# Motorised wooden crane kit

**Who it is for**
- Technology classes with pupils of 13 to 15, who build it, solder its controls and then lift things with it.
- Schools order class sets from our catalogue, so every kit must work on an ordinary desk without extra equipment.

**What it is**
- A wooden crane kit with a fixed jib, one electric winch and a wired hand controller.
- 3,000 kits a year.

**What it must do**
- Lift 25 g through 120 mm, starting within 5 mm of the desk.
- Hang the hook at least 60 mm ahead of the base.
- Move the hook at 20 to 30 mm/s, so that a pupil can place a load by eye.
- Stop when the pupil lets go.
- Stand on a level desk with the full load, without clamps.

**Limits**
- Crane: at most 250 mm high, 210 mm long and 110 mm wide.
- Controller face: at most 100 x 40 mm.
- Mass: 134 g with cells.
- Supply: two AA cells (IEC R6), 3 V, 0.45 W while running.

**Classroom use**
- Dry rooms at normal temperature, with short lifts all lesson.
- No wrong press may short the cells. Poor soldering must not overheat them.
- Pupils will hold the base down while the hook is caught. Nothing may break.
- Assembly takes a screwdriver, small pliers and a soldering iron, with no glue to wait for.
- Cells change without tools.

**Our shop**
- A general educational-products workshop that cuts, machines, prints and finishes wood, plastic and metal in small batches. Outside firms do moulding, casting, sheet metal, wire, electronics and stock hardware.

## Design

## What can tip it, and what can break it

Two load cases set the sizes.

- **Normal lift.** The load is 25 g, or 0.25 N. It is small, but it hangs ahead of a very light crane, so tipping matters more than strength.
- **Caught hook.** A pupil holds the base down and keeps the lever pressed. The winch then stalls, and its full pull goes through string, shafts, boom and feet.

## Reach against balance

I hang the hook 62 mm ahead of the base. The rated load then tips with 25 x 62 = 1,550 g·mm about the deck's front edge. The deck is 100 mm long and 79 mm wide, and the gear motor sits at the boom's heel, where its weight helps. I estimate that the crane tips at 51 g, which is 51 x 62 = 3,160 g·mm. With 25 g on the hook, it tips on a slope of about 7°.

| Choice | Alternative | Why it loses |
|---|---|---|
| Boom's toe 11 mm behind the deck's front edge | Toe 1 mm behind it | The hook hangs at 72 mm. Boom, winch and block, 70 g in all, lose 70 x 10 = 700 g·mm, so the crane tips at 34 g, or on a slope of only about 3° with 25 g |
| Boom at 60° | The same boom at 45° | The hook moves out to about 98 mm, where the load needs 25 x 98 = 2,450 g·mm. Boom and block move out too and leave only about 2,400, so the crane tips |
| Winch at the heel | Winch at the tip | Moving 29 g forward by about 137 mm costs 4,000 g·mm, so the crane falls over empty |
| No ballast | Ballast instead of moving the boom back | It needs (51 − 34) x 72 / 50 = 24 g at mid-deck, and mass is already over its limit |
| Two string falls | One fall | At 80 rpm the hook moves at 52 mm/s, over the 30 mm/s limit |
| Two boom plates | One plate | The spool is a push fit on the motor's shaft, and nothing would keep it there |

## Winch, string and speed

I buy a 3 V gear motor whole, with 120:1 reduction and an 80 rpm output. At 3,000 a year a gearbox of our own would not repay its moulds.

The string is 1.3 m of 0.8 mm polyester twine on a 10 mm barrel. It fills the drum's first layer with the hook down, so the whole lift winds on the second, at 6.2 mm radius. Two falls halve its speed:

- Hook speed: 80/60 x 2π x 6.2 / 2 = 26 mm/s. The first layer, at 5.4 mm radius, would give 23 mm/s and drop below 20 mm/s at 3 x 20 / 23 = 2.6 V. The second keeps 20 mm/s down to 3 x 20 / 26 = 2.3 V.
- Torque needed, before friction: (0.25 + 0.09) / 2 x 6.2 = 1.1 mN·m, including the 9 g block and hook.
- Torque available: 20 mN·m running and 90 mN·m stalled.

The spool pushes onto two flats on the output shaft. A 2 mm pin carries its other end in the far plate. That plate stands 0.75 mm from the drum's end flange, so the spool cannot leave its flats.

Each pulley is three wooden discs pressed on a brass tubular rivet, which is also the bearing. It runs on a 2 mm shaft between pressed collars, with 0.6 mm of end play.

## When the hook is caught

The stalled winch pulls hardest from the drum's first layer, when the hook is caught below the desk's edge: 90 / 5.4 = 17 N on the string.

- **Tip shaft.** The two strings load it with 2 x 16.7 x cos 10° = 33 N. Over the 35 mm between the plates, that gives 33 x 35 / 4 / 0.785 = 370 MPa. Mild steel would bend, so the tip shaft is spring steel wire.
- **Upper brace.** The string's dead end pulls 14.5 N square to it. Across the two string holes 8.4 mm of wood remains, and the stress is 14.5 x 35 / 4 / 8.75 = 14.5 MPa. Thin MDF is graded at 23 MPa.
- **Feet.** The boom levers about its toe, 11 mm behind the deck's front edge. Each foot must hold 2 x 16.7 x 73 / 34 / 2 = 36 N.
- **Deck.** The toe stands behind the front skirt and presses the open deck down with 36 + 17 = 53 N a side. A test must show that the deck bears this.
- **Hook.** Its 1.8 mm mild steel wire sees about 260 MPa, so it takes a slight set. The bend does not open fully, which would take about 1.5 times the moment.

## A boom that clicks in and stays in

Each boom plate has a 17 mm tongue, which enters the deck first and locates it. Two thin fingers then bend about 0.4 mm and snap under the deck. They hold the boom while the pupil works, but I don't trust a barb of 0.5 mm with 36 N. A 2 mm pin pressed through each tongue, against the deck's underside, takes that pull. It bears on the wood at 36 / (2 x 2.5) = 7 MPa.

At the side skirts, the braces and the hook block, a tenon enters a mortise, and a 2.9 x 8 mm tapping screw bites into a slot in the tenon's middle. The screw head bridges the mortise, so these joints need neither nuts nor glue.

## One sheet, one cutter

| Pieces | Material | Process | What it asks of the shape |
|---|---|---|---|
| Deck, skirts, boom plates, braces, block, discs, collars, controller plate | MDF, 2.5 mm | Laser cut; press and bush holes drilled | Flat profiles; 2.7 mm mortises for 2.5 mm sheet |
| Tip shaft, block pins, foot pins | Spring steel, zinc plated | Cut and chamfered wire | One diameter, 2 mm; block and foot pins are identical |
| Hook | Mild steel S235, brass plated | Wire bending | One flat S |
| Switch board | FR4 | Etched and drilled | Copper on one side |
| Gear motor, spool, rivets, grooved pin, switches, LED, resistor, cell holder, screws | Various | Bought | Holes and seats to suit |

A kit has 25 wooden pieces, or 75,000 a year. Laser cutting needs no tool for each shape, and it cuts the 0.6 mm slits beside the fingers. A router cutter that thin would break easily.

## Controls that forgive a wrong press

Two changeover microswitches reverse the motor. Each common contact feeds one motor lead, which rests on minus and goes to plus when pressed. With neither or both pressed, the motor is shorted and the cells are not. Letting go is therefore the stop.

The switches are rated at 1 A, and the motor draws 0.55 A stalled. Solder bridges are likely in a classroom, so the bought cell holder has a resettable fuse between the cells. It holds 0.2 A and trips at 0.4 A. A red LED lights while hoisting. A 150 Ω resistor in series holds it to (3 − 2) / 150 = 7 mA; without one, 3 V could drive the 2 V LED past its 20 mA.

The twin lead passes through relief holes in the board at one end and under tape round the motor at the other. A tug then doesn't reach the solder joints first.

## Building and repairing it

1. Join the skirts, lay the deck on and drive four screws.
2. Tape the motor with its lead, and fit the spool, pin, end flange and string.
3. Screw the gear motor to the near plate. Add the braces, tip shaft and pulley, then the far plate.
4. Snap the boom into the deck and press in the foot pins.
5. Build the hook block and reeve the string.
6. Solder the board, then bolt it and the cell holder to the controller plate.

Cells lift out of an open holder by hand. Replacing the gear motor means pulling out the foot pins, unsnapping the feet and opening the boom.

## Check against the brief

- **25 g on a level desk:** met by estimate during the lift, tipping at 51 g; to be tested. Missed if the lever is held at the top, for want of a limit switch.
- **Lift of 120 mm:** met. The hook's underside runs from 1 to 121 mm above the desk. Lowering the empty hook is to be tested, since only the 9 g of block and hook draws the string off the drum.
- **Reach:** met, 62 mm.
- **Speed:** 26 mm/s by calculation; to be tested. It drops below 20 mm/s when the cells sag to about 2.3 V, so they must be changed by then.
- **Stops on release:** to be tested. There is no brake; gear friction has to hold the load, and the shorted motor only slows it.
- **Crane size:** met, 227 mm high, about 172 mm long and 90 mm wide over the motor.
- **Controller face:** met, 88 x 35 mm.
- **Mass:** missed. The estimate is 119 g plus 34 g of cells, or 153 g. Thinning the base would cost balance. The limit switch below adds about 2 g with its wires, and sheet of 2.7 mm would add 0.2 / 2.5 of about 65 g of MDF, or 5 g, so I ask the buyer: may the kit weigh up to 160 g?
- **Supply:** two AA cells, met. Running power is 3 V x 0.15 A = 0.45 W by estimate, with nothing to spare; to be tested while hoisting, when the LED's 7 mA counts too.
- **Wrong press and poor soldering:** met by the switch wiring and the fuse.
- **Caught hook:** to be tested, also for the open deck under the boom's toe. The hook will take a slight set.
- **Tools:** to be tested, since the press fits have to go together with small pliers.
- **No glue:** met.
- **Cells without tools:** met.
- **Dry rooms at normal temperature:** met; standard MDF is made for dry indoor use.
- **Short lifts all lesson:** to be tested, for motor heat and wear.
- **3,000 a year:** not shown yet. The processes need no tool for each wooden shape, but the laser time for 75,000 pieces has to be worked out against our shop's hours before release.

One tipping risk still needs a change. Nothing stops the hoist at the top: if the lever is held, the block rides round the upper brace and can pull the loaded crane over. A limit switch before the brace must cut the hoist yet allow lowering. Its seat on the boom and its wires to the board have to be worked out, and how far the block runs on above 121 mm has to be tested.

The model that follows doesn't have this switch yet. The limit switch with its test, every other test named above, including those of tipping, of the deck under the toe and of the hook's speed, the check of laser time, and the buyer's answer on mass all hold up release.

design.py (build123d, millimetres) builds the pieces and their assembly, and ends with product, the parts list, where each made piece names the folder of its shop programs. Its other words: bodies: what moves as one, the first standing still; joins: how the copies of a body hold; joints: a tree, each at 0 in the pose drawn; flexible: thin and springy; stops: copies that meet at the end of a range; couples: gears, screws, belts and cables; cables: drawn only; order: each copy with the way it comes from, and how far; show: about six seconds of the product at work; in_place: wound, tied or threaded where it sits; carries: the load of its use; yearly: how many are made in a year; spec: the ratings, loads, sizes and flows of such a product; drives: what moves each axis; tools: tool points with their payload. Part 1 of 2:

FILE: design.py
"""Motorised wooden crane kit: fixed jib, one winch, two-fall hook block and a wired hand controller."""
from math import acos, asin, atan2, cos, degrees, hypot, radians, sin

from build123d import *


# Sheet and its joints. A screw bites into the slot of a tenon, and its head bridges the mortise.
T = 2.5
PLAY, MORTISE_PLAY = 0.1, 0.2  # a mortise has its play both ways, so it takes sheet up to 2.7
MORTISE_W = T + MORTISE_PLAY
LEAD_IN, CORNER_R = 0.5, 1
TENON_W, TENON_L = 8, T - 0.4
SCREW_SLOT_W, SCREW_SLOT_L = 2.2, 8
SCREW_HOLE_D = 3.1  # widens the mortise under the screw's head
SHAFT_D, PRESS_D = 2, 1.9
CHAMFER = 0.3

# Base
DECK_W, DECK_L = 79, 100
SKIRT_H, SKIRT_X = 21.5, 35.5
DECK_TOP = SKIRT_H + T
DECK_SCREW_PITCH = 74
END_SKIRT_PITCH = 91
END_TENON_W = 10

# Boom, as (y, z) from the deck's front edge and the table
GAP = 35
BOOM_ANGLE = 60
TIP_Y, TIP_Z, TIP_R = -62, 219, 8
TOE_Y, KNEE_Z = 11, 67
NECK_Y, HEEL_TOP = 41, 68.5
HEEL_Y, HEEL_R, HEEL_LOW = 72.5, 11, 38.5
ANKLE_Y, ANKLE_Z = 63.5, 28
UPPER_BRACE_AT, LOWER_BRACE_AT = 24, 112  # down the boom from the tip shaft
BRACE_W, GUIDE_D = 14, 3.4
TIE_D, TIE_AT, TAIL_L = 2.2, 4.3, 8
TIP_SHAFT_L = 45
WINCH_Y, WINCH_Z = 62.5, 51.5
OUTPUT_HOLE_D, MOUNT_HOLE_D = 4.6, 3
BEARING_D = 2.5  # for the winch shaft in the far plate
MOUNT_R, MOUNT_ANGLE = 11.5, 248
PIP_R, PIP_ANGLE = 13, 145

# Boom foot: a tongue locates it, two tapered fingers snap under the deck, and a pin through the tongue takes the winch's pull
FOOT_Y, FOOT_L = 41.5, 29
FINGER_W, FINGER_TIP_W = 2.3, 1.5
SLIT_W, SLIT_ROOT_W, SLIT_TOP = 1, 0.6, 37.5
BARB, BARB_L, CATCH_PLAY, FINGER_SLOT_L = 0.5, 3, 0.3, 3  # a finger bends 0.5 at most, at under 0.5% strain
TONGUE_W, TONGUE_L, TONGUE_LEAD_IN = 17, 10, 1  # it enters the deck before the fingers
FOOT_PIN_Y, FOOT_PIN_Z = 45, SKIRT_H - SHAFT_D / 2  # the same pin as the block's, pushed along the deck's underside up to the side skirt

# Pulleys, hook block and hook
FLANGE_D, COLLAR_D = 13.5, 5.6
CORE_D = 8
BUSH_D, BUSH_BORE, BUSH_L, BUSH_HEAD_D, BUSH_HEAD_T = 3, 2.2, 8, 4.5, 0.4  # a tubular rivet that the three discs are pressed on
BUSH_HOLE_D = 2.85  # drilled, 0.15 tight
PULLEY_W, PULLEY_PLAY = 3 * T, 0.25
COLLAR_X = BUSH_L - PULLEY_W / 2 + PULLEY_PLAY
STRING_D = 0.8
BLOCK_Z, BLOCK_GAP = 67, 17
CHEEK_W, CHEEK_H, CHEEK_TOP_W, CHEEK_SIDE_H = 19, 32, 10, 14.5
BLOCK_PIN_AT, BLOCK_PIN_L = 13, 25
SPACER_AT, SPACER_H = 5.5, 14
HOOK_WIRE, HOOK_R, HOOK_CENTRES = 1.8, 4.5, 29
HOOK_EYE_LEG, HOOK_EYE_LEAN = 13, 7
HOOK_POINT_LEG, HOOK_POINT_LEAN = 12, 7
HOIST, LOWER = 104, 16

# Gear motor, bought whole: x from the output shaft to the motor, z from the near plate's inner face
GEARBOX_DROOP, MOTOR_AT = 8, 22
CASE_R, CASE_CENTRES, CASE_H, WALL = 10.4, 24.5, 10.3, 1.2
EAR_D, TAIL_EAR = 5.6, (15, -11.5)
PIP_D, PIP_H, MOUNT_PILOT_D = 2.8, 1.5, 2.1
LID_SCREW_D, LID_SCREW_L, BOSS_H = 2, 8, 2.6
SLEEVE_L, SLEEVE_WALL, MOTOR_SEAT = 12, 1.3, 5.7
LATCH_AT, LATCH_W, LATCH_L, LATCH_DEPTH, LATCH_SLIT = 4, 4, 1.5, 0.5, 0.6  # two latches in the can's windows, under the tape
OUTPUT_D, OUTPUT_FLATS, OUTPUT_STUB, STUB_FLAT_L = 4, 2.5, 10, 7.5
WHEEL_D, WHEEL_W, JOURNAL_PLAY, KEY_L = 17, 1.6, 0.15, 6
TAPE, TAPE_L, TAPE_RAMP, TAPE_MARGIN, POUCH_L = 0.3, 24, 1.5, 0.8, 6

# Its motor, 130 size
MOTOR_D, MOTOR_FLATS, CAN_L, CAP_L = 20, 15, 20, 5
NOSE_D, NOSE_L, CAN_EDGE_R = 6, 1.6, 0.5
CAP_BOSS_D, CAP_BOSS_L, CAP_EDGE_R, SHAFT_TAIL = 10, 2, 1, 0.5
NOTCH_W, NOTCH_DEPTH = 4.5, 0.7
TAG_X, TAG_OUT, TAG_IN, TAG_W, TAG_T = 5.5, 2.5, 3, 2, 0.3

# Drum: a stock spool on the output's flats, a pin on to the far plate, and a wooden end flange
SPOOL_Z = CASE_H + WALL + BOSS_H + JOURNAL_PLAY
SPOOL_FLANGE_D, SPOOL_FLANGE_T = 26, 1.5
BARREL_D, SPOOL_L, KEY_GRIP = 10, 17.5, 0.03
KNOT_HOLE_D, KNOT_D = 1.4, 2
KNOT_HOLE_AT = (BARREL_D + KNOT_HOLE_D) / 2 + LEAD_IN
DRUM_FLANGE_D = 18
WINCH_SHAFT_L, PIN_CHAMFER, GROOVED_D = 14, 0.2, 2.1  # a grooved pin, and its size over the ridges
SPOOL_BORE_L = WINCH_SHAFT_L / 2
TURNS, TURN_PITCH = 20, 0.75  # the first layer, which is full with the hook down
DRUM_R = (BARREL_D + STRING_D) / 2 + TURN_PITCH  # the second layer, which takes the whole lift

# Controller: x along the plate from its left end, y from its centre line, z from its back
PAD_L, PAD_W, PAD_R = 88, 35, 2
CROSS_X, CROSS_L, CROSS_H, CROSS_W = 32.5, 28, 24.5, 2.8
NUT_SEAT_L, HOLDER_HOLE_D = 3, 2.2  # under each nut the slot narrows to the screw
WINDOW_X, WINDOW_L, WINDOW_H = 76, 19, 22.5
BOLT_Y, BOLT_HOLE_D = 14.3, 2.7
PAD_AT, PAD_HEADING = (-127.5, 21.4), -13.7
BOARD_X, BOARD_L, BOARD_W, BOARD_T = 78, 18, 34, 1.6
BOARD_BOLT_X = WINDOW_X - BOARD_X
SWITCH_Y, SWITCH_L, SWITCH_W, SWITCH_H = 7.6, 12.8, 5.8, 6.5
SWITCH_PITCH, SWITCH_PIN_D, SWITCH_PIN_L, SWITCH_HOLE_D = 5.08, 1, 3.2, 1.3
LEVER_PIVOT, KNUCKLE_R, KNUCKLE_PLAY = (5.2, 6.1), 0.8, 0.05
LEVER_L, LEVER_W, LEVER_T, LEVER_RISE, LEVER_TRAVEL = 16.5, 3.8, 0.3, 22, 22.4
LEVER_SLOT_L, LEVER_SLOT_W = 9, 0.9
BUTTON_AT, BUTTON_L, BUTTON_W, BUTTON_H = 3.8, 1.4, 2.9, 2.2
SWITCH_EYE_D, SWITCH_EYE_Z, SWITCH_EYE_PITCH = 2, 1.5, 6.5
LED_D, LED_H, LED_RIM_D, LED_RIM_H, LED_LEG = 3, 5.2, 3.8, 1, 0.5
LED_AT, LED_PITCH, LED_HOLE_D, LED_STAND = (-0.5, -1.5), 2.54, 0.9, 1.5
RESISTOR_AT, RESISTOR_PITCH, RESISTOR_D, RESISTOR_L = (4.1, 0), 5.08, 1.8, 3.3  # the LED's, with legs and holes like its own
LEAD_XS, RELIEF_Y = (2.4, 5.8), 3.8
RELIEF_D, RELIEF_R = 1.5, 3.9  # each core passes through the board and loops back to its pad
RELIEF_HOLES = [(x, RELIEF_Y) for x in LEAD_XS]
MOTOR_PADS = [(x, RELIEF_Y - 2 * RELIEF_R) for x in LEAD_XS]
CELL_PADS = [(-5.8, 2.5), (-5.8, -2.5)]
CELL_WIRE_YS = (8, 3)  # where the cells' wires come round the board's edge
WIRE_HOLE_D, LEAD_D, CELL_WIRE_D = 0.85, 1.3, 1.1

# Holder for two IEC R6 (AA) cells, flush with the plate's left end
HOLDER_L, HOLDER_W, HOLDER_H, HOLDER_R, HOLDER_WALL = 58, 32, 15, 3, 1.5
CELL_Y = 7.7
HOLDER_SCREW_X, HOLDER_SCREW_Z = CROSS_X - HOLDER_L / 2, HOLDER_WALL - PLAY
HOLDER_SCREW_D, HOLDER_SCREW_L, HOLDER_HEAD_D = 2, 6, 3.8  # ISO 7046 M2x6
CELL_D, CELL_L, CELL_PIP_D, CELL_PIP_L, BAY_D = 14.3, 50.3, 5.1, 1.2, 14.6
CELL_Z = HOLDER_WALL + BAY_D / 2
RIVET_D, RIVET_HEAD_D, RIVET_HEAD_T, HOLDER_TAG_L = 2, 5, 0.5, 3
CONTACT_X = HOLDER_L / 2 - HOLDER_WALL - RIVET_HEAD_T
CLIP_L, CLIP_W, CLIP_RISE, SPRING_WIRE = 14, 3, 3.4, 0.5
FUSE_L, FUSE_W, FUSE_T, LINK_GAP = 4.6, 3.2, 0.6, 2  # the fuse joins the two cells, sunk in the end wall under its straps

LOW = (Align.CENTER, Align.CENTER, Align.MIN)
HIGH = (Align.CENTER, Align.CENTER, Align.MAX)


def polar(r, angle, about=(0, 0)):
    return about[0] + r * cos(radians(angle)), about[1] + r * sin(radians(angle))


def on_boom(distance):
    """(y, z) of the boom's centre line, so far below the tip shaft."""
    return polar(distance, -BOOM_ANGLE, (TIP_Y, TIP_Z))


def tangent(point, centre, r, side):
    """Where a line from the point touches the circle."""
    dx, dy = point[0] - centre[0], point[1] - centre[1]
    return polar(r, degrees(atan2(dy, dx) + side * acos(r / hypot(dx, dy))), centre)


NOSE_EAR = polar(PIP_R, PIP_ANGLE + GEARBOX_DROOP)
MOUNT_EAR = polar(MOUNT_R, MOUNT_ANGLE + GEARBOX_DROOP)
HOOK_SLANT = degrees(asin(2 * HOOK_R / HOOK_CENTRES))
HOOK_SHANK = HOOK_CENTRES * cos(radians(HOOK_SLANT))
HOOK_EYE_BEND = 180 + HOOK_SLANT + HOOK_EYE_LEAN
HOOK_SADDLE_BEND = 180 + HOOK_SLANT - HOOK_POINT_LEAN
HOOK_START = polar(HOOK_EYE_LEG, HOOK_EYE_LEAN - 90, polar(HOOK_R, 180 + HOOK_EYE_LEAN))


# ---------------------------------------------------------------- sketches that several pieces share

def tenon(width, length, lead_in=LEAD_IN):
    """Points along +x from a shoulder on the y axis."""
    with BuildSketch() as sketch:
        Rectangle(length, width, align=(Align.MIN, Align.CENTER))
        chamfer(sketch.vertices().group_by(Axis.X)[-1], lead_in)
    return sketch.sketch


def mortise(width, screwed=False):
    """For a tenon of that width along y."""
    with BuildSketch() as sketch:
        Rectangle(MORTISE_W, width + MORTISE_PLAY)
        if screwed:
            Circle(SCREW_HOLE_D / 2)
    return sketch.sketch


def screw_slot():
    """Runs back from the end of a tenon that points along +x."""
    with BuildSketch() as sketch:
        with Locations((TENON_L, 0)):
            Rectangle(SCREW_SLOT_L, SCREW_SLOT_W, align=(Align.MAX, Align.CENTER))
    return sketch.sketch


def cross_piece(span, width):
    """A strip between two plates, with a screwed tenon at each end."""
    with BuildSketch() as sketch:
        Rectangle(span, width)
        with PolarLocations(span / 2, 2):
            add(tenon(TENON_W, TENON_L))
            add(screw_slot(), mode=Mode.SUBTRACT)
    return sketch.sketch


def disc(d, bore):
    with BuildSketch() as sketch:
        Circle(d / 2)
        Circle(bore / 2, mode=Mode.SUBTRACT)
    return sketch.sketch


def two_flats(d, flats):
    with BuildSketch() as sketch:
        Circle(d / 2)
        Rectangle(2 * d, flats, mode=Mode.INTERSECT)
    return sketch.sketch


def motor_outline(grown=0):
    return two_flats(MOTOR_D + 2 * grown, MOTOR_FLATS + 2 * grown)


def case_outline():
    """The gear case with its three screw ears."""
    with BuildSketch() as sketch:
        with Locations((CASE_CENTRES / 2, 0)):
            SlotCenterToCenter(CASE_CENTRES, 2 * CASE_R)
        for ear, root in ((NOSE_EAR, (0, 0)), (MOUNT_EAR, (0, 0)), (TAIL_EAR, (TAIL_EAR[0], 0))):
            SlotCenterPoint(((ear[0] + root[0]) / 2, (ear[1] + root[1]) / 2), ear, EAR_D)
    return sketch.sketch


def finger():
    """The rear finger's end and its barb, as (y from the foot's middle, z)."""
    outer, catch_z = FOOT_L / 2, SKIRT_H - CATCH_PLAY
    with BuildSketch() as sketch:
        Polygon((outer - FINGER_W, DECK_TOP), (outer - FINGER_W, catch_z - BARB_L), (outer - LEAD_IN, catch_z - BARB_L),
                (outer + BARB, catch_z - LEAD_IN), (outer + BARB, catch_z), (outer, catch_z), (outer, DECK_TOP), align=None)
    return sketch.sketch


def finger_slits():
    """The round-ended slits on both sides of the rear finger; the inner one widens as the finger tapers."""
    outer, catch_z = FOOT_L / 2, SKIRT_H - CATCH_PLAY
    root, tip = outer - FINGER_W, outer - FINGER_TIP_W
    with BuildSketch() as sketch:
        Polygon((root, SLIT_TOP), (root - SLIT_ROOT_W, SLIT_TOP), (root - SLIT_ROOT_W, catch_z - BARB_L), (tip, catch_z - BARB_L), (tip, catch_z), align=None)
        with Locations((root - SLIT_ROOT_W / 2, SLIT_TOP)):
            Circle(SLIT_ROOT_W / 2)
        with Locations((outer + SLIT_W / 2, SLIT_TOP)):
            Rectangle(SLIT_W, SLIT_TOP - DECK_TOP, align=(Align.CENTER, Align.MAX))
            Circle(SLIT_W / 2)
    return sketch.sketch


def foot():
    """The tongue, the fingers and the slits, as (y from the foot's middle, z)."""
    with BuildSketch() as below_deck:
        add(finger())
        mirror(about=Plane.YZ)
        with Locations((0, DECK_TOP)):
            add(tenon(TONGUE_W, TONGUE_L, TONGUE_LEAD_IN), rotation=-90)
    with BuildSketch() as slits:
        add(finger_slits())
        mirror(about=Plane.YZ)
    return below_deck.sketch, slits.sketch


def boom_outline(winch_hole_d):
    """A boom plate as (y, z), seen from the far side."""
    tip, knee, neck, winch = (TIP_Y, TIP_Z), (TOE_Y, KNEE_Z), (NECK_Y, HEEL_TOP), (WINCH_Y, WINCH_Z)
    below_deck, slits = foot()
    front, rear = tangent(knee, tip, TIP_R, -1), tangent(neck, tip, TIP_R, 1)
    with BuildSketch() as sketch:
        with BuildLine():
            Polyline(front, knee, (TOE_Y, DECK_TOP), (ANKLE_Y, DECK_TOP), (ANKLE_Y, ANKLE_Z), (HEEL_Y, HEEL_LOW), (HEEL_Y, HEEL_TOP), neck, rear)
            ThreePointArc(rear, polar(TIP_R, 180 - BOOM_ANGLE, tip), front)
        make_face()
        fillet(sketch.vertices().group_by(Axis.X)[-1].sort_by(Axis.Y)[-1], HEEL_R)
        with Locations((FOOT_Y, 0)):
            add(below_deck)
            add(slits, mode=Mode.SUBTRACT)
        with Locations(on_boom(UPPER_BRACE_AT), on_boom(LOWER_BRACE_AT)):
            add(mortise(TENON_W, screwed=True), rotation=-BOOM_ANGLE, mode=Mode.SUBTRACT)
        with Locations(tip, (FOOT_PIN_Y, FOOT_PIN_Z)):
            Circle(PRESS_D / 2, mode=Mode.SUBTRACT)
        with Locations(winch):
            Circle(winch_hole_d / 2, mode=Mode.SUBTRACT)
            with PolarLocations(MOUNT_R, 2, MOUNT_ANGLE):
                Circle(MOUNT_HOLE_D / 2, mode=Mode.SUBTRACT)
            with Locations(polar(PIP_R, PIP_ANGLE)):
                Circle(MOUNT_HOLE_D / 2, mode=Mode.SUBTRACT)
    return sketch.sketch


# ---------------------------------------------------------------- laser-cut MDF, faced side up

def make_deck():
    with BuildPart() as part:
        with BuildSketch():
            RectangleRounded(DECK_W, DECK_L, CORNER_R)
            with GridLocations(2 * SKIRT_X, DECK_SCREW_PITCH, 2, 2):
                add(mortise(TENON_W, screwed=True), mode=Mode.SUBTRACT)
            with Locations((0, FOOT_Y - DECK_L / 2)), GridLocations(GAP + T, 0, 2, 1):
                add(mortise(TONGUE_W), mode=Mode.SUBTRACT)
                with GridLocations(0, FOOT_L + MORTISE_PLAY - FINGER_SLOT_L, 1, 2):
                    Rectangle(MORTISE_W, FINGER_SLOT_L, mode=Mode.SUBTRACT)
        extrude(amount=T)
    return part.part


def make_side_skirt():
    with BuildPart() as part:
        with BuildSketch():
            Rectangle(DECK_L, SKIRT_H)
            with Locations((0, SKIRT_H / 2)), GridLocations(DECK_SCREW_PITCH, 0, 2, 1):
                add(tenon(TENON_W, TENON_L), rotation=90)
                add(screw_slot(), rotation=90, mode=Mode.SUBTRACT)
            with GridLocations(END_SKIRT_PITCH, 0, 2, 1):
                add(mortise(END_TENON_W), mode=Mode.SUBTRACT)
        extrude(amount=T)
    return part.part


def make_end_skirt():
    with BuildPart() as part:
        with BuildSketch():
            Rectangle(2 * SKIRT_X - T, SKIRT_H)
            with PolarLocations(SKIRT_X - T / 2, 2):
                add(tenon(END_TENON_W, T))
        extrude(amount=T)
    return part.part


def make_near_plate():
    with BuildPart() as part:
        extrude(mirror(boom_outline(OUTPUT_HOLE_D), Plane.YZ, mode=Mode.PRIVATE), T, dir=(0, 0, 1))
    return part.part


def make_far_plate():
    with BuildPart() as part:
        extrude(boom_outline(BEARING_D), T, dir=(0, 0, 1))
    return part.part


def make_lower_brace():
    with BuildPart() as part:
        extrude(cross_piece(GAP, BRACE_W), T)
        Hole(GUIDE_D / 2)
    return part.part


def make_upper_brace():
    with BuildPart() as part:
        extrude(cross_piece(GAP, BRACE_W), T)
        Hole(GUIDE_D / 2)
        with Locations((0, -TIE_AT)):
            Hole(TIE_D / 2)
    return part.part


def make_pulley_flange():
    with BuildPart() as part:
        extrude(disc(FLANGE_D, BUSH_HOLE_D), T)
    return part.part


def make_pulley_core():
    with BuildPart() as part:
        extrude(disc(CORE_D, BUSH_HOLE_D), T)
    return part.part


def make_collar():
    with BuildPart() as part:
        extrude(disc(COLLAR_D, PRESS_D), T)
    return part.part


def make_drum_flange():
    with BuildPart() as part:
        extrude(disc(DRUM_FLANGE_D, PRESS_D), T)
    return part.part


def make_block_cheek():
    with BuildPart() as part:
        with BuildSketch() as sketch:
            Rectangle(CHEEK_W, CHEEK_SIDE_H)
            with PolarLocations(CHEEK_SIDE_H / 2, 2, 90):
                rise = (CHEEK_H - CHEEK_SIDE_H) / 2
                Polygon((0, -CHEEK_W / 2), (rise, -CHEEK_TOP_W / 2), (rise, CHEEK_TOP_W / 2), (0, CHEEK_W / 2), align=None)
            fillet(sketch.vertices(), CORNER_R)
            with GridLocations(2 * SPACER_AT, 0, 2, 1):
                add(mortise(TENON_W, screwed=True), mode=Mode.SUBTRACT)
        extrude(amount=T)
        with GridLocations(0, 2 * BLOCK_PIN_AT, 1, 2):
            Hole(PRESS_D / 2)
    return part.part


def make_block_spacer():
    with BuildPart() as part:
        extrude(cross_piece(BLOCK_GAP, SPACER_H), T)
    return part.part


def make_controller_plate():
    with BuildPart() as part:
        with BuildSketch():
            RectangleRounded(PAD_L, PAD_W, PAD_R, align=(Align.MIN, Align.CENTER))
            with Locations((CROSS_X, 0)):
                SlotOverall(CROSS_L, CROSS_W, mode=Mode.SUBTRACT)
                SlotOverall(CROSS_H, CROSS_W, rotation=90, mode=Mode.SUBTRACT)
                with GridLocations(0, 2 * CELL_Y, 1, 2):
                    Rectangle(CROSS_W, NUT_SEAT_L)
                    Rectangle(HOLDER_HOLE_D, NUT_SEAT_L, mode=Mode.SUBTRACT)
            with Locations((WINDOW_X, 0)):
                Rectangle(WINDOW_L, WINDOW_H, mode=Mode.SUBTRACT)
        extrude(amount=T)
        with Locations((WINDOW_X, BOLT_Y), (WINDOW_X, -BOLT_Y)):
            Hole(BOLT_HOLE_D / 2)
    return part.part


# ---------------------------------------------------------------- wire

def rod(length, edge):
    with BuildPart() as part:
        Cylinder(SHAFT_D / 2, length, align=LOW)
        chamfer(part.edges().filter_by(GeomType.CIRCLE), edge)
    return part.part


def make_tip_shaft():
    return rod(TIP_SHAFT_L, CHAMFER)


def make_block_pin():
    return rod(BLOCK_PIN_L, CHAMFER)


def make_hook():
    """An S about the centre of its eye, which is closed far enough to stay on the pin."""
    saddle = (0, -HOOK_CENTRES)
    with BuildPart() as part:
        with BuildLine() as path:
            leg = PolarLine(HOOK_START, HOOK_EYE_LEG, 90 + HOOK_EYE_LEAN)
            CenterArc((0, 0), HOOK_R, 180 + HOOK_EYE_LEAN, -HOOK_EYE_BEND)
            Line(polar(HOOK_R, -HOOK_SLANT), polar(HOOK_R, 180 - HOOK_SLANT, saddle))
            CenterArc(saddle, HOOK_R, 180 - HOOK_SLANT, HOOK_SADDLE_BEND)
            PolarLine(polar(HOOK_R, -HOOK_POINT_LEAN, saddle), HOOK_POINT_LEG, 90 - HOOK_POINT_LEAN)
        with BuildSketch(Plane(leg @ 0, z_dir=leg % 0)):
            Circle(HOOK_WIRE / 2)
        sweep(path=path.wire())
        chamfer(part.faces().filter_by(GeomType.PLANE).edges(), CHAMFER)
    return part.part


# ---------------------------------------------------------------- circuit board

def make_switch_board():
    with BuildPart() as part:
        Box(BOARD_L, BOARD_W, BOARD_T, align=LOW)
        with Locations((BOARD_BOLT_X, BOLT_Y), (BOARD_BOLT_X, -BOLT_Y)):
            Hole(BOLT_HOLE_D / 2)
        with GridLocations(SWITCH_PITCH, 2 * SWITCH_Y, 3, 2):
            Hole(SWITCH_HOLE_D / 2)
        with Locations(LED_AT), GridLocations(LED_PITCH, 0, 2, 1):
            Hole(LED_HOLE_D / 2)
        with Locations(RESISTOR_AT), GridLocations(0, RESISTOR_PITCH, 1, 2):
            Hole(LED_HOLE_D / 2)
        with Locations(*MOTOR_PADS, *CELL_PADS):
            Hole(WIRE_HOLE_D / 2)
        with Locations(*RELIEF_HOLES):
            Hole(RELIEF_D / 2)
    return part.part


# ---------------------------------------------------------------- bought: the gear motor, whose gear train and armature are not drawn

def latches():
    """The barbs on both flats of the motor, from its front face."""
    with BuildPart() as part:
        with Locations((0, 0, -LATCH_AT)), GridLocations(0, MOTOR_FLATS - LATCH_DEPTH, 1, 2):
            Box(LATCH_W, LATCH_DEPTH, LATCH_L)
    return part.part


def make_gear_case():
    with BuildPart() as part:
        extrude(case_outline(), CASE_H)
        # The sleeve pilots the motor by its nose and its can, and latches it against the seat
        with BuildSketch(), Locations((MOTOR_AT, 0)):
            add(motor_outline(SLEEVE_WALL))
        extrude(amount=-SLEEVE_L)
        with BuildSketch(Plane.XY.offset(-MOTOR_SEAT)), Locations((MOTOR_AT, 0)):
            add(motor_outline())
        extrude(amount=-SLEEVE_L, mode=Mode.SUBTRACT)
        with Locations((MOTOR_AT, 0, -MOTOR_SEAT)):
            Cylinder(NOSE_D / 2, NOSE_L + LEAD_IN, align=LOW, mode=Mode.SUBTRACT)
            add(latches())
            with GridLocations(LATCH_W + LATCH_SLIT, 0, 2, 1):
                Box(LATCH_SLIT, MOTOR_D, SLEEVE_L, align=HIGH, mode=Mode.SUBTRACT)
        with Locations((0, 0, CASE_H)):
            CounterBoreHole((OUTPUT_D + JOURNAL_PLAY) / 2, WHEEL_D / 2 + LEAD_IN, WHEEL_W + 2 * JOURNAL_PLAY)
        # A pip and a screw ear hold it on the plate
        with Locations(NOSE_EAR):
            Cylinder(PIP_D / 2, PIP_H, align=HIGH)
        chamfer(part.edges().filter_by_position(Axis.Z, -PIP_H, -PIP_H), CHAMFER)
        with Locations(MOUNT_EAR):
            Hole(MOUNT_PILOT_D / 2)
        with Locations((*NOSE_EAR, CASE_H), (*TAIL_EAR, CASE_H)):
            Hole(LID_SCREW_D / 2, LID_SCREW_L)
    return part.part


def make_gear_lid():
    with BuildPart() as part:
        extrude(case_outline(), WALL)
        with Locations((0, 0, WALL)):
            Cylinder(OUTPUT_D / 2 + WALL, BOSS_H, align=LOW)
        Hole((OUTPUT_D + JOURNAL_PLAY) / 2)
        with Locations(NOSE_EAR, TAIL_EAR):
            Hole(LID_SCREW_D / 2)
    return part.part


def make_output_gear():
    """The double-ended shaft and the blank of its wheel, in the gear case's coordinates."""
    flat_z = STUB_FLAT_L - OUTPUT_STUB
    with BuildPart() as part:
        with Locations((0, 0, flat_z)):
            Cylinder(OUTPUT_D / 2, SPOOL_Z - flat_z, align=LOW)
        with Locations((0, 0, CASE_H - JOURNAL_PLAY)):
            Cylinder(WHEEL_D / 2, WHEEL_W, align=HIGH)
        for z, length in ((SPOOL_Z, KEY_L), (flat_z, -STUB_FLAT_L)):
            with BuildSketch(Plane.XY.offset(z)):
                add(two_flats(OUTPUT_D, OUTPUT_FLATS))
            extrude(amount=length)
        chamfer(part.faces().sort_by(Axis.Z)[-1].edges() + part.faces().sort_by(Axis.Z)[0].edges(), CHAMFER)
    return part.part


def make_motor_can():
    """With the tail of the motor's shaft, which shows in the cap's boss."""
    with BuildPart() as part:
        extrude(motor_outline(), -CAN_L)
        fillet(part.faces().sort_by(Axis.Z)[-1].edges(), CAN_EDGE_R)
        Cylinder(NOSE_D / 2, NOSE_L, align=LOW)
        Cylinder(SHAFT_D / 2, CAN_L + CAP_L + CAP_BOSS_L + SHAFT_TAIL, align=HIGH)
        add(latches(), mode=Mode.SUBTRACT)
    return part.part


def make_motor_cap():
    with BuildPart() as part:
        extrude(motor_outline(), -CAP_L)
        fillet(part.faces().sort_by(Axis.Z)[0].edges(), CAP_EDGE_R)
        with Locations((0, 0, -CAP_L)):
            Cylinder(CAP_BOSS_D / 2, CAP_BOSS_L, align=HIGH)
        fillet(part.faces().sort_by(Axis.Z)[0].edges(), CAP_EDGE_R / 2)
        with PolarLocations(MOTOR_D / 2, 2):
            Box(2 * NOTCH_DEPTH, NOTCH_W, CAP_L, align=HIGH, mode=Mode.SUBTRACT)
        with Locations((0, -MOTOR_FLATS / 2, -CAP_L / 2)), GridLocations(2 * TAG_X, 0, 2, 1):
            Box(TAG_T, 2 * TAG_IN, TAG_W, mode=Mode.SUBTRACT)
        with Locations(Plane.YX.offset(CAP_L + CAP_BOSS_L)):
            CounterBoreHole(SHAFT_D / 2, SHAFT_D, LEAD_IN)
    return part.part


def make_motor_brush():
    """The solder tag of a brush."""
    with BuildPart() as part:
        with Locations((TAG_X, TAG_IN - MOTOR_FLATS / 2)):
            Box(TAG_T, TAG_IN + TAG_OUT, TAG_W, align=(Align.CENTER, Align.MAX, Align.CENTER))
    return part.part


# ---------------------------------------------------------------- bought: spool, pulley bush, tape and string

def make_spool():
    """Keyed on the gear motor's 4 mm shaft with two flats; its other end takes a 2 mm pin."""
    with BuildPart() as part:
        Cylinder(SPOOL_FLANGE_D / 2, SPOOL_FLANGE_T, align=LOW)
        Cylinder(BARREL_D / 2, SPOOL_L, align=LOW)
        extrude(two_flats(OUTPUT_D - KEY_GRIP, OUTPUT_FLATS - KEY_GRIP), KEY_L + LEAD_IN, mode=Mode.SUBTRACT)
        chamfer(part.faces().sort_by(Axis.Z)[0].inner_wires()[0].edges(), CHAMFER)
        with Locations((0, 0, SPOOL_L)):
            CounterSinkHole(SHAFT_D / 2, SHAFT_D / 2 + CHAMFER, SPOOL_BORE_L, 90)
        with Locations((KNOT_HOLE_AT, 0)):
            Hole(KNOT_HOLE_D / 2)
    return part.part


def make_pulley_bush():
    with BuildPart() as part:
        Cylinder(BUSH_D / 2, BUSH_L, align=LOW)
        chamfer(part.faces().sort_by(Axis.Z)[-1].edges(), PIN_CHAMFER)
        Cylinder(BUSH_HEAD_D / 2, BUSH_HEAD_T, align=HIGH)
        Hole(BUSH_BORE / 2)
    return part.part


def make_motor_tape():
    """Wound over sleeve and can, with the lead caught beneath the can."""
    with BuildPart() as part:
        for grown, mode in ((TAPE, Mode.ADD), (0, Mode.SUBTRACT)):
            for z, wall in ((TAPE_MARGIN, SLEEVE_WALL), (SLEEVE_L, SLEEVE_WALL), (SLEEVE_L + TAPE_RAMP, 0), (TAPE_L, 0)):
                with BuildSketch(Plane.XY.offset(-z)):
                    add(motor_outline(wall + grown))
            loft(ruled=True, mode=mode)
            with BuildSketch(Plane.XY.offset(-TAPE_L)), Locations((0, -MOTOR_FLATS / 2)):
                Trapezoid(6 * LEAD_D + 4 * grown, LEAD_D + PLAY + grown, 35, rotation=180, align=(Align.CENTER, Align.MIN))
            extrude(amount=POUCH_L, mode=mode)
    return part.part


def make_string_winding():
    """The turns on the spool, and the knot behind its flange."""
    knot_at = KNOT_HOLE_AT - KNOT_HOLE_D / 4 + PLAY
    with BuildPart() as part:
        with BuildSketch(Plane.XZ):
            with Locations(*[((BARREL_D + STRING_D) / 2, SPOOL_FLANGE_T + STRING_D / 2 + k * TURN_PITCH) for k in range(TURNS)]):
                Circle(STRING_D / 2)
            with Locations((DRUM_R, SPOOL_FLANGE_T + STRING_D / 2 + (TURNS - 1) * TURN_PITCH)):
                Circle(STRING_D / 2)
        revolve(axis=Axis.Z)
        with Locations((knot_at, 0, -KNOT_D / 2)):
            Sphere(KNOT_D / 2, rotation=(90, 0, 0))
            Cylinder(STRING_D / 2, KNOT_D / 2 + SPOOL_FLANGE_T + STRING_D * 0.8, align=LOW)
    return part.part


def make_string_knot():
    """The dead end, tied through the upper brace and round its front edge; in the brace's coordinates."""
    inner, outer = -TIE_AT - TIE_D / 2 + STRING_D / 2, -BRACE_W / 2 - STRING_D / 2
    with BuildPart() as part:
        with BuildSketch(Plane.YZ), Locations(((inner + outer) / 2, T / 2)):
            RectangleRounded(inner - outer + STRING_D, T + 2 * STRING_D, STRING_D)
            Rectangle(inner - outer - STRING_D, T, mode=Mode.SUBTRACT)
        extrude(amount=STRING_D / 2, both=True)
        with Locations((0, outer, -KNOT_D / 2)):
            Sphere(KNOT_D / 2)
            Cylinder(STRING_D * 0.7, TAIL_L, rotation=(0, 95, 0), align=LOW)
    return part.part


# ---------------------------------------------------------------- bought: controller parts

def make_switch_body():
    with BuildPart() as part:
        Box(SWITCH_L, SWITCH_W, SWITCH_H, align=LOW)
        with Locations((LEVER_PIVOT[0], 0, LEVER_PIVOT[1])):
            Cylinder(KNUCKLE_R + KNUCKLE_PLAY, LEVER_W + PLAY, rotation=(90, 0, 0), mode=Mode.SUBTRACT)
        with Locations((LEVER_PIVOT[0] - BUTTON_AT, 0, SWITCH_H)):
            Box(2 * BUTTON_L, BUTTON_W + 3 * PLAY, BUTTON_H + 4 * PLAY, align=HIGH, mode=Mode.SUBTRACT)
        with Locations((0, 0, SWITCH_EYE_Z)), GridLocations(SWITCH_EYE_PITCH, 0, 2, 1):
            Cylinder(SWITCH_EYE_D / 2, SWITCH_W, rotation=(90, 0, 0), mode=Mode.SUBTRACT)
        with GridLocations(SWITCH_PITCH, 0, 3, 1):
            Cylinder(SWITCH_PIN_D / 2, SWITCH_PIN_L, align=HIGH)
    return part.part


def make_switch_lever():
    with BuildPart() as part:
        with BuildSketch(Plane.XY.offset(KNUCKLE_R - LEVER_T)):
            Rectangle(LEVER_L, LEVER_W, align=(Align.MAX, Align.CENTER))
            SlotOverall(2 * LEVER_SLOT_L, LEVER_SLOT_W, mode=Mode.SUBTRACT)
        extrude(amount=LEVER_T)
        Cylinder(KNUCKLE_R, LEVER_W, rotation=(90, 0, 0))
    return part.part


def make_switch_button():
    with BuildPart() as part:
        with Locations((-BUTTON_AT, 0, KNUCKLE_R - LEVER_T)):
            Box(BUTTON_L, BUTTON_W, BUTTON_H, align=HIGH)
    return part.part


def make_led():
    with BuildPart() as part:
        Cylinder(LED_D / 2, LED_H, align=LOW)
        fillet(part.faces().sort_by(Axis.Z)[-1].edges(), (LED_D - PLAY) / 2)
        Cylinder(LED_RIM_D / 2, LED_RIM_H, align=LOW)
        with GridLocations(LED_PITCH, 0, 2, 1):
            Box(LED_LEG, LED_LEG, LED_STAND + SWITCH_PIN_L, align=HIGH)
    return part.part


def make_resistor():
    """Lies on the board along y, with its legs bent down through it."""
    with BuildPart() as part:
        with Locations((0, 0, RESISTOR_D / 2)):
            Cylinder(RESISTOR_D / 2, RESISTOR_L, rotation=(90, 0, 0))
            Box(LED_LEG, RESISTOR_PITCH + LED_LEG, LED_LEG)
            with GridLocations(0, RESISTOR_PITCH, 1, 2):
                Box(LED_LEG, LED_LEG, RESISTOR_D / 2 + SWITCH_PIN_L, align=HIGH)
    return part.part


def make_cell_holder():
    with BuildPart() as part:
        Box(HOLDER_L, HOLDER_W, HOLDER_H, align=LOW)
        fillet(part.edges().filter_by(Axis.X).group_by(Axis.Z)[-1], HOLDER_R)
        room_l = HOLDER_L - 2 * HOLDER_WALL
        with Locations((0, 0, CELL_Z)):
            Box(room_l, HOLDER_W, HOLDER_H, align=LOW, mode=Mode.SUBTRACT)
            Box(CLIP_L, CLIP_W, CLIP_RISE, align=LOW)  # its lips keep the cells in
        with Locations((0, CELL_Y, CELL_Z), (0, -CELL_Y, CELL_Z)):
            Cylinder(BAY_D / 2, room_l, rotation=(0, 90, 0), mode=Mode.SUBTRACT)
            Cylinder(RIVET_D / 2, HOLDER_L, rotation=(0, 90, 0), mode=Mode.SUBTRACT)
        with Locations((-HOLDER_L / 2, 0, CELL_Z)):
            Box(2 * FUSE_T, FUSE_L, FUSE_W, mode=Mode.SUBTRACT)
        with Locations(*[(HOLDER_SCREW_X, y, HOLDER_SCREW_Z) for y in (CELL_Y, -CELL_Y)]):
            CounterSinkHole(HOLDER_HOLE_D / 2, HOLDER_HEAD_D / 2, counter_sink_angle=90)  # for ISO 7046 M2
    return part.part


def rivet():
    """A contact rivet through an end wall of the holder, whose outer face is z = 0."""
    with BuildPart() as part:
        Cylinder(RIVET_HEAD_D / 2 - 0.5, TAG_T, align=LOW)
        Cylinder(RIVET_D / 2, HOLDER_WALL, align=HIGH)
        with Locations((0, 0, -HOLDER_WALL)):
            Cylinder(RIVET_HEAD_D / 2, RIVET_HEAD_T, align=HIGH)
    return part.part


def make_holder_terminal():
    with BuildPart() as part:
        add(rivet())
        Box(TAG_W, TAG_T, HOLDER_TAG_L, align=LOW)
    return part.part


def make_holder_link():
    """A strap from one cell's contact to its end of the fuse."""
    with BuildPart() as part:
        add(rivet())
        Box(CELL_Y - LINK_GAP / 2, FUSE_W, TAG_T, align=(Align.MIN, Align.CENTER, Align.MIN))
    return part.part


def make_holder_fuse():
    with BuildPart() as part:
        Box(FUSE_T, FUSE_L, FUSE_W, align=(Align.MIN, Align.CENTER, Align.CENTER))
    return part.part


def make_holder_spring():
    """A coil 9 long when free, as pressed by the cell; a rivet's head grips its first turn."""
    with BuildPart() as part:
        with Locations((0, 0, -RIVET_HEAD_T)):
            Cylinder(RIVET_HEAD_D / 2 + SPRING_WIRE, 2 * CONTACT_X - CELL_L + RIVET_HEAD_T, align=LOW)
        Hole(RIVET_HEAD_D / 2)
    return part.part


def make_cell():
    with BuildPart() as part:
        Cylinder(CELL_D / 2, CELL_L - CELL_PIP_L, align=LOW)
        chamfer(part.edges().filter_by(GeomType.CIRCLE), LEAD_IN)
        Cylinder(CELL_PIP_D / 2, CELL_L, align=LOW)
    return part.part


# ---------------------------------------------------------------- bought: fasteners

def cross_recess(d, head_d, depth):
    with BuildPart() as part:
        for turn in (0, 90):
            with BuildSketch(Plane.XZ.rotated((0, 0, turn))):
                Trapezoid(head_d * 0.55, depth, 55, rotation=180, align=(Align.CENTER, Align.MIN))
            extrude(amount=d * 0.12, both=True)
    return part.part


def pan_screw(d, length, head_d, head_h, point_d, point_l):
    with BuildPart() as part:
        with BuildSketch(Plane.XZ):
            with BuildLine():
                Polyline((head_d * 0.3, head_h), (0, head_h), (0, -length), (point_d / 2, -length), (d / 2, point_l - length), (d / 2, 0), (head_d / 2, 0), (head_d / 2, head_h / 2))
                RadiusArc((head_d / 2, head_h / 2), (head_d * 0.3, head_h), -head_h * 0.65)
            make_face()
        revolve(axis=Axis.Z)
        with Locations((0, 0, head_h)):
            add(cross_recess(d, head_d, head_h * 0.6), mode=Mode.SUBTRACT)
    return part.part


def tapping_screw(d, length):
    return pan_screw(d, length, 1.9 * d, 0.83 * d, 0.2 * d, 0.8 * d)


def make_frame_screw():
    return tapping_screw(2.9, 8)


def make_gearbox_screw():
    return tapping_screw(2.6, 10)


def make_lid_screw():
    return tapping_screw(LID_SCREW_D, LID_SCREW_L)


def make_board_screw():
    return pan_screw(2.5, 8, 5, 2.1, 1.9, 0.3)


def make_holder_screw():
    with BuildPart() as part:
        Cone(HOLDER_SCREW_D / 2, HOLDER_HEAD_D / 2, (HOLDER_HEAD_D - HOLDER_SCREW_D) / 2, align=HIGH)
        Cylinder(HOLDER_SCREW_D / 2, HOLDER_SCREW_L, align=HIGH)
        chamfer(part.faces().sort_by(Axis.Z)[0].edges(), PIN_CHAMFER)
        add(cross_recess(HOLDER_SCREW_D, HOLDER_HEAD_D, HOLDER_SCREW_D / 2), mode=Mode.SUBTRACT)
    return part.part


def nut(d, flats, height):
    with BuildPart() as part:
        Cylinder(flats * 0.58, height, align=LOW)
        chamfer(part.edges().filter_by(GeomType.CIRCLE), flats * 0.06)
        with BuildSketch():
            RegularPolygon(flats / 2, 6, major_radius=False)
        extrude(amount=height, mode=Mode.INTERSECT)
        Hole(d / 2)
    return part.part


def make_board_nut():
    return nut(2.5, 5, 2)


def make_holder_nut():
    return nut(HOLDER_SCREW_D, 4, 1.6)


def make_winch_shaft():
    """ISO 8741: three ridges bite into a hole of the pin's own size, over the half that goes in first."""
    with BuildPart() as part:
        add(rod(WINCH_SHAFT_L, PIN_CHAMFER))
        with BuildSketch(Plane.XY.offset(SPOOL_BORE_L)):
            Circle(GROOVED_D / 2)  # the ridges are drawn as their envelope
        extrude(amount=LEAD_IN - SPOOL_BORE_L)
    return part.part


# ---------------------------------------------------------------- places

def facing(side, x, y, z):
    """A piece whose z points along +x or -x, and whose y points up."""
    return Plane((x, y, z), (0, side, 0), (side, 0, 0)).location


def brace_place(distance):
    return Pos(0, *on_boom(distance)) * Rot(90 - BOOM_ANGLE, 0, 0) * Pos(0, 0, -T / 2)


def spot(place, x=0, y=0, z=0):
    return [round(v, 3) for v in (place * Pos(x, y, z)).position]


def way(place, x, y, z):
    return [round(v, 5) for v in (place * Pos(x, y, z)).position - place.position]

SIDES = (-1, 1)
GEARBOX = facing(1, -GAP / 2, WINCH_Y, WINCH_Z) * Rot(0, 0, -GEARBOX_DROOP)
MOTOR_AXIS = GEARBOX * Pos(MOTOR_AT, 0, 0)
MOTOR = MOTOR_AXIS * Pos(0, 0, -MOTOR_SEAT)
BRUSHES = MOTOR * Pos(0, 0, -CAN_L - CAP_L / 2)
SPOOL = GEARBOX * Pos(0, 0, SPOOL_Z)
UPPER_PIN_Z, LOWER_PIN_Z = BLOCK_Z + BLOCK_PIN_AT, BLOCK_Z - BLOCK_PIN_AT
HOOK_EYE_Z = LOWER_PIN_Z + (SHAFT_D + HOOK_WIRE) / 2 - HOOK_R
PULLEY_HEIGHTS = (TIP_Z, UPPER_PIN_Z)

HEEL_UP, HEEL_BACK = (PAD_W - HOLDER_W) / 2 + HOLDER_R, HOLDER_H - HOLDER_R
PAD_LEAN = degrees(acos(HOLDER_R / hypot(HEEL_UP, HEEL_BACK)) - atan2(HEEL_BACK, HEEL_UP))
PAD = Pos(*PAD_AT, 0) * Rot(0, 0, PAD_HEADING) * Rot(90 - PAD_LEAN, 0, 0) * Pos(0, PAD_W / 2, 0)
BOARD_FACE = PAD * Pos(BOARD_X, 0, 0)
HOLDER = PAD * Pos(HOLDER_L / 2, 0, 0) * Rot(180, 0, 0)
SWITCHES = [BOARD_FACE * Pos(0, y, 0) for y in (SWITCH_Y, -SWITCH_Y)]
LEVERS = [switch * Pos(LEVER_PIVOT[0], 0, LEVER_PIVOT[1]) * Rot(0, LEVER_RISE, 0) for switch in SWITCHES]
CELLS = [HOLDER * Rot(0, 0, turn) * Pos(-CONTACT_X, -CELL_Y, CELL_Z) * Rot(0, 90, 0) for turn in (0, 180)]
TERMINALS = [HOLDER * Pos(HOLDER_L / 2, y, CELL_Z) * Rot(0, 90, 0) for y in (-CELL_Y, CELL_Y)]

if __name__ == "__main__":
    side_skirt, end_skirt, frame_screw = make_side_skirt(), make_end_skirt(), make_frame_screw()
    pulley_flange, pulley_core, pulley_bush, collar = make_pulley_flange(), make_pulley_core(), make_pulley_bush(), make_collar()
    cheek, spacer, block_pin = make_block_cheek(), make_block_spacer(), make_block_pin()
    lid_screw, brush = make_lid_screw(), make_motor_brush()
    switch_body, switch_lever, switch_button = make_switch_body(), make_switch_lever(), make_switch_button()
    board_screw, board_nut, holder_screw, holder_nut = make_board_screw(), make_board_nut(), make_holder_screw(), make_holder_nut()
    terminal, link, holder_spring, cell = make_holder_terminal(), make_holder_link(), make_holder_spring(), make_cell()
    assembly = Compound(children=[
        Pos(0, DECK_L / 2, SKIRT_H) * make_deck(),  # Deck-1
        *[facing(s, s * (SKIRT_X - T / 2), DECK_L / 2, SKIRT_H / 2) * side_skirt for s in SIDES],  # Side skirt
        *[Plane((0, (DECK_L + s * (END_SKIRT_PITCH - T)) / 2, SKIRT_H / 2), (-s, 0, 0), (0, s, 0)).location * end_skirt for s in SIDES],  # End skirt
        *[Pos(s * SKIRT_X, (DECK_L + e * DECK_SCREW_PITCH) / 2, DECK_TOP) * frame_screw for s in SIDES for e in SIDES],  # Deck screw
        facing(-1, -GAP / 2, 0, 0) * make_near_plate(),  # Near plate-1
        facing(1, GAP / 2, 0, 0) * make_far_plate(),  # Far plate-1
        *[facing(-s, s * (SKIRT_X - T / 2), FOOT_PIN_Y, FOOT_PIN_Z) * block_pin for s in SIDES],  # Foot pin
        brace_place(LOWER_BRACE_AT) * make_lower_brace(),  # Lower brace-1
        brace_place(UPPER_BRACE_AT) * make_upper_brace(),  # Upper brace-1
        *[facing(s, s * (GAP / 2 + T), *on_boom(at)) * frame_screw for s in SIDES for at in (LOWER_BRACE_AT, UPPER_BRACE_AT)],  # Brace screw
        facing(1, -TIP_SHAFT_L / 2, TIP_Y, TIP_Z) * make_tip_shaft(),  # Tip shaft-1
        *[facing(s, s * T / 2, TIP_Y, z) * pulley_flange for z in PULLEY_HEIGHTS for s in SIDES],  # Pulley flange
        *[facing(1, -T / 2, TIP_Y, z) * pulley_core for z in PULLEY_HEIGHTS],  # Pulley core
        *[facing(1, -PULLEY_W / 2, TIP_Y, z) * pulley_bush for z in PULLEY_HEIGHTS],  # Pulley bush
        *[facing(s, s * COLLAR_X, TIP_Y, z) * collar for z in PULLEY_HEIGHTS for s in SIDES],  # Collar
        *[facing(s, s * BLOCK_GAP / 2, TIP_Y, BLOCK_Z) * cheek for s in SIDES],  # Block cheek
        *[Plane((0, TIP_Y + s * (SPACER_AT - T / 2), BLOCK_Z), (-s, 0, 0), (0, s, 0)).location * spacer for s in SIDES],  # Block spacer
        *[facing(s, s * (BLOCK_GAP / 2 + T), TIP_Y + e * SPACER_AT, BLOCK_Z) * frame_screw for s in SIDES for e in SIDES],  # Block screw
        *[facing(1, -BLOCK_PIN_L / 2, TIP_Y, z) * block_pin for z in (UPPER_PIN_Z, LOWER_PIN_Z)],  # Block pin
        facing(1, 0, TIP_Y, HOOK_EYE_Z) * make_hook(),  # Hook-1
        GEARBOX * make_gear_case(),  # Gear case-1
        GEARBOX * Pos(0, 0, CASE_H) * make_gear_lid(),  # Gear lid-1
        *[GEARBOX * Pos(*ear, CASE_H + WALL) * lid_screw for ear in (NOSE_EAR, TAIL_EAR)],  # Lid screw
        GEARBOX * Pos(*MOUNT_EAR, -T) * Rot(180, 0, 0) * make_gearbox_screw(),  # Gearbox screw-1
        GEARBOX * make_output_gear(),  # Output gear-1
        MOTOR * make_motor_can(),  # Motor can-1
        MOTOR * Pos(0, 0, -CAN_L) * make_motor_cap(),  # Motor cap-1
        *[BRUSHES * Rot(0, turn, 0) * brush for turn in (0, 180)],  # Motor brush
        MOTOR_AXIS * make_motor_tape(),  # Motor tape-1
        SPOOL * make_spool(),  # Spool-1
        SPOOL * Pos(0, 0, SPOOL_L - SPOOL_BORE_L) * make_winch_shaft(),  # Winch shaft-1
        SPOOL * Pos(0, 0, SPOOL_L) * make_drum_flange(),  # Drum flange-1
        SPOOL * make_string_winding(),  # String winding-1
        brace_place(UPPER_BRACE_AT) * make_string_knot(),  # String knot-1
        PAD * make_controller_plate(),  # Controller plate-1
        BOARD_FACE * Pos(0, 0, -BOARD_T) * make_switch_board(),  # Switch board-1
        *[PAD * Pos(WINDOW_X, s * BOLT_Y, T) * board_screw for s in SIDES],  # Board screw
        *[PAD * Pos(WINDOW_X, s * BOLT_Y, -BOARD_T) * Rot(180, 0, 0) * board_nut for s in SIDES],  # Board nut
        *[place * switch_body for place in SWITCHES],  # Switch body
        *[place * switch_lever for place in LEVERS],  # Switch lever
        *[place * switch_button for place in LEVERS],  # Switch button
        BOARD_FACE * Pos(*LED_AT, LED_STAND) * make_led(),  # LED-1
        BOARD_FACE * Pos(*RESISTOR_AT, 0) * make_resistor(),  # Resistor-1
        HOLDER * make_cell_holder(),  # Cell holder-1
        *[place * terminal for place in TERMINALS],  # Holder terminal
        *[HOLDER * Plane((-HOLDER_L / 2, s * CELL_Y, CELL_Z), (0, -s, 0), (-1, 0, 0)).location * link for s in SIDES],  # Holder link
        HOLDER * Pos(-HOLDER_L / 2, 0, CELL_Z) * make_holder_fuse(),  # Holder fuse-1
        *[place * holder_spring for place in CELLS],  # Holder spring
        *[HOLDER * Pos(HOLDER_SCREW_X, s * CELL_Y, HOLDER_SCREW_Z) * holder_screw for s in SIDES],  # Holder screw
        *[PAD * Pos(CROSS_X, -s * CELL_Y, T) * holder_nut for s in SIDES],  # Holder nut
        *[place * Pos(0, 0, 2 * CONTACT_X - CELL_L) * cell for place in CELLS],  # Cell
    ])


# ---------------------------------------------------------------- string and wires

def threaded(points):
    """Cable points on the frame, each heading from the one before to the one after."""
    points = [Vector(*p) for p in points]
    legs = [(b - a).normalized() for a, b in zip(points, points[1:])]
    ways = [legs[0], *[(a + b).normalized() for a, b in zip(legs, legs[1:])], legs[-1]]
    return [["frame", [round(v, 2) for v in p], [round(v, 3) for v in w]] for p, w in zip(points, ways)]


STRING_R = (CORE_D + STRING_D) / 2
HOOK_PER_DEGREE = radians(DRUM_R) / 2  # two falls
RUN_OFF = (SPOOL_Z + SPOOL_FLANGE_T + (TURNS - 1.5) * TURN_PITCH - GAP / 2, *tangent(on_boom(LOWER_BRACE_AT), (WINCH_Y, WINCH_Z), DRUM_R, 1))
GUIDES = [(0, *on_boom(at)) for at in (LOWER_BRACE_AT, UPPER_BRACE_AT)]
RUN_ON = (0, *tangent(on_boom(UPPER_BRACE_AT), (TIP_Y, TIP_Z), STRING_R, 1))
FALL = [0, TIP_Y - STRING_R, TIP_Z]
DEAD_END = spot(brace_place(UPPER_BRACE_AT), 0, -(BRACE_W + STRING_D) / 2 - PLAY, -KNOT_D / 2)
STRING = [
    *threaded([RUN_OFF, GUIDES[0]]),
    *threaded([(0, *on_boom(at)) for at in (LOWER_BRACE_AT - 3 * T, UPPER_BRACE_AT + T)]),
    *threaded([GUIDES[1], RUN_ON]),
    ["frame", [0, TIP_Y, TIP_Z + STRING_R], [0, -1, 0]],
    ["frame", FALL, [0, 0, -1]],
    ["block", [0, TIP_Y - STRING_R, UPPER_PIN_Z], [0, 0, -1]],
    ["block", [0, TIP_Y, UPPER_PIN_Z - STRING_R], [0, 1, 0]],
    ["block", [0, TIP_Y + STRING_R, UPPER_PIN_Z], [0, 0, 1]],
    ["frame", DEAD_END, [0, 0, 1]],
]

# The twin lead's slack on the table: its middle, and the way across it from the black core to the red
SLACK = [((-68, -20, 3), (0.7, -0.7, 0)), ((-78, -27, 1), (0.5, -0.9, 0)), ((-90, -31, 1), (0, -1, 0)), ((-106, -25, 1), (-0.6, -0.8, 0)),
         ((-123, -7, 1), (-0.9, -0.5, 0)), ((-131, 17, 1), (-1, 0, 0)), ((-129, 40, 2), (-0.9, 0.3, -0.3)), ((-122, 61, 5), (-0.7, 0.5, -0.5)),
         ((-109, 78, 12), (-0.4, 0.8, -0.4)), ((-94, 92, 25), (0, 1, -0.2)), ((-70, 90, 36.5), (0.3, 1, 0))]
UNDER_CAN = -(MOTOR_FLATS + LEAD_D + PLAY) / 2


def lead(side):
    """One core, from its pad through the relief hole and out of the window, under the motor's tape and back to its tag."""
    x, y = MOTOR_PADS[side > 0]
    middle, apart = sum(LEAD_XS) / 2 - 0.9, side * (LEAD_D + PLAY) / 2
    relief = [((y, -BOARD_T), (0, -1)), ((y + RELIEF_R, -BOARD_T - RELIEF_R), (1, 0)), ((RELIEF_Y, -BOARD_T), (0, 1)), ((RELIEF_Y, 2.5), (0, 1))]
    pad = [["frame", spot(BOARD_FACE, x, *p), way(PAD, 0, *w)] for p, w in relief]
    tag_z, tag_y = -MOTOR_SEAT - CAN_L - CAP_L / 2, -MOTOR_FLATS / 2 - TAG_OUT
    slack = [spot(BOARD_FACE, middle + apart, -3, 10), spot(BOARD_FACE, middle + apart - 3, -9, 15), *[Vector(*p) + Vector(*across).normalized() * apart for p, across in SLACK]]
    loop = [((apart, UNDER_CAN, -TAPE_L - 10), (0, 0, 1)), ((apart, UNDER_CAN, POUCH_L - TAPE_L), (0, 0, 1)), ((apart, UNDER_CAN - 5.5, POUCH_L - TAPE_L + 5), (0, -1, 0)),
            ((2 * apart, UNDER_CAN - 13.5, -TAPE_L + 1), (0, 0, -1)), ((side * (TAG_X - 1), tag_y - 6, tag_z - 1.5), (side * 0.3, 1, 0)), ((side * TAG_X, tag_y, tag_z), (0, 1, 0.2))]
    return pad + threaded([pad[-1][1], *slack, spot(MOTOR_AXIS, *loop[0][0])])[1:-1] + [["frame", spot(MOTOR_AXIS, *p), way(MOTOR_AXIS, *w)] for p, w in loop]


def cell_wire(k):
    """From the holder's tag, between the window's edge and the board, and over in a half circle into its pad."""
    edge, pad = Vector((WINDOW_X - WINDOW_L / 2 - BOARD_X - BOARD_L / 2) / 2, CELL_WIRE_YS[k]), Vector(CELL_PADS[k])
    over = pad - edge
    loop = [(edge, (0, 0, 1)), (edge + over / 2 + (0, 0, over.length / 2), over.normalized()), (pad, (0, 0, -1))]
    return [["frame", spot(TERMINALS[k], z=HOLDER_TAG_L), way(PAD, 1, 0, 0)], *[["frame", spot(BOARD_FACE, *p), way(PAD, *w)] for p, w in loop]]


def copies(name, count):
    return [f"{name}-{k + 1}" for k in range(count)]


def put(names, come_from, travel):
    return {"put": names if isinstance(names, list) else [names], "from": come_from, "travel": travel}


def hinge(name, moves, at, on="frame", **more):
    return {"name": name, "type": "hinge", "on": on, "moves": moves, "at": at, "axis": [1, 0, 0], **more}


def wound(angle):
    """The winch, and the idle pulleys that the string turns with it."""
    return {"winch": angle, "tip pulley": -angle * DRUM_R / STRING_R, "block pulley": -angle * DRUM_R / STRING_R / 2}


NEAR, FAR, ABOVE = [-1, 0, 0], [1, 0, 0], [0, 0, 1]
FRONT, BACK = way(PAD, 0, 0, 1), way(PAD, 0, 0, -1)
WALNUT, TEAK, CHERRY, BARE = "#38251a wood", "#74481f wood", "#b06a2c wood", "#8f6a38 wood"
MOTOR_UNIT = "toy gear motor 120:1, 130 motor latched in its case, 4 mm double shaft with flats, 3 V 80 rpm, 0.55 A stalled"
SWITCH_UNIT = "lever microswitch KW10, changeover, 1 A 30 V"
HOLDER_UNIT = "short-proof battery holder 2 x AA with solder tags, resettable fuse 0.2 A (trips at 0.4 A)"
STRING_STOCK = "polyester twine 0.8 mm, 150 N, 1.3 m"
MOTOR_PARTS = ["Gear case-1", "Gear lid-1", *copies("Lid screw", 2), "Output gear-1", "Motor can-1", "Motor cap-1", *copies("Motor brush", 2)]
HOLDER_PARTS = ["Cell holder-1", *copies("Holder terminal", 2), *copies("Holder link", 2), "Holder fuse-1", *copies("Holder spring", 2)]
PULLEY_DISCS = [[f"Pulley flange-{2 * k + 1}", f"Pulley core-{k + 1}", f"Pulley flange-{2 * k + 2}"] for k in range(2)]

product = {
    "name": "Motorised wooden crane kit",
    "yearly": 3000,
    "pieces": {
        "Deck": {"folder": "deck", "material": "MDF", "finish": TEAK},
        "Side skirt": {"folder": "side_skirt", "material": "MDF", "finish": TEAK},
        "End skirt": {"folder": "end_skirt", "material": "MDF", "finish": TEAK},
        "Near plate": {"folder": "near_plate", "material": "MDF", "finish": WALNUT},
        "Far plate": {"folder": "far_plate", "material": "MDF", "finish": BARE},
        "Lower brace": {"folder": "lower_brace", "material": "MDF", "finish": TEAK},
        "Upper brace": {"folder": "upper_brace", "material": "MDF", "finish": TEAK},
        "Pulley flange": {"folder": "pulley_flange", "material": "MDF", "finish": WALNUT},
        "Pulley core": {"folder": "pulley_core", "material": "MDF", "finish": WALNUT},
        "Collar": {"folder": "collar", "material": "MDF", "finish": WALNUT},
        "Drum flange": {"folder": "drum_flange", "material": "MDF", "finish": WALNUT},
        "Block cheek": {"folder": "block_cheek", "material": "MDF", "finish": WALNUT},
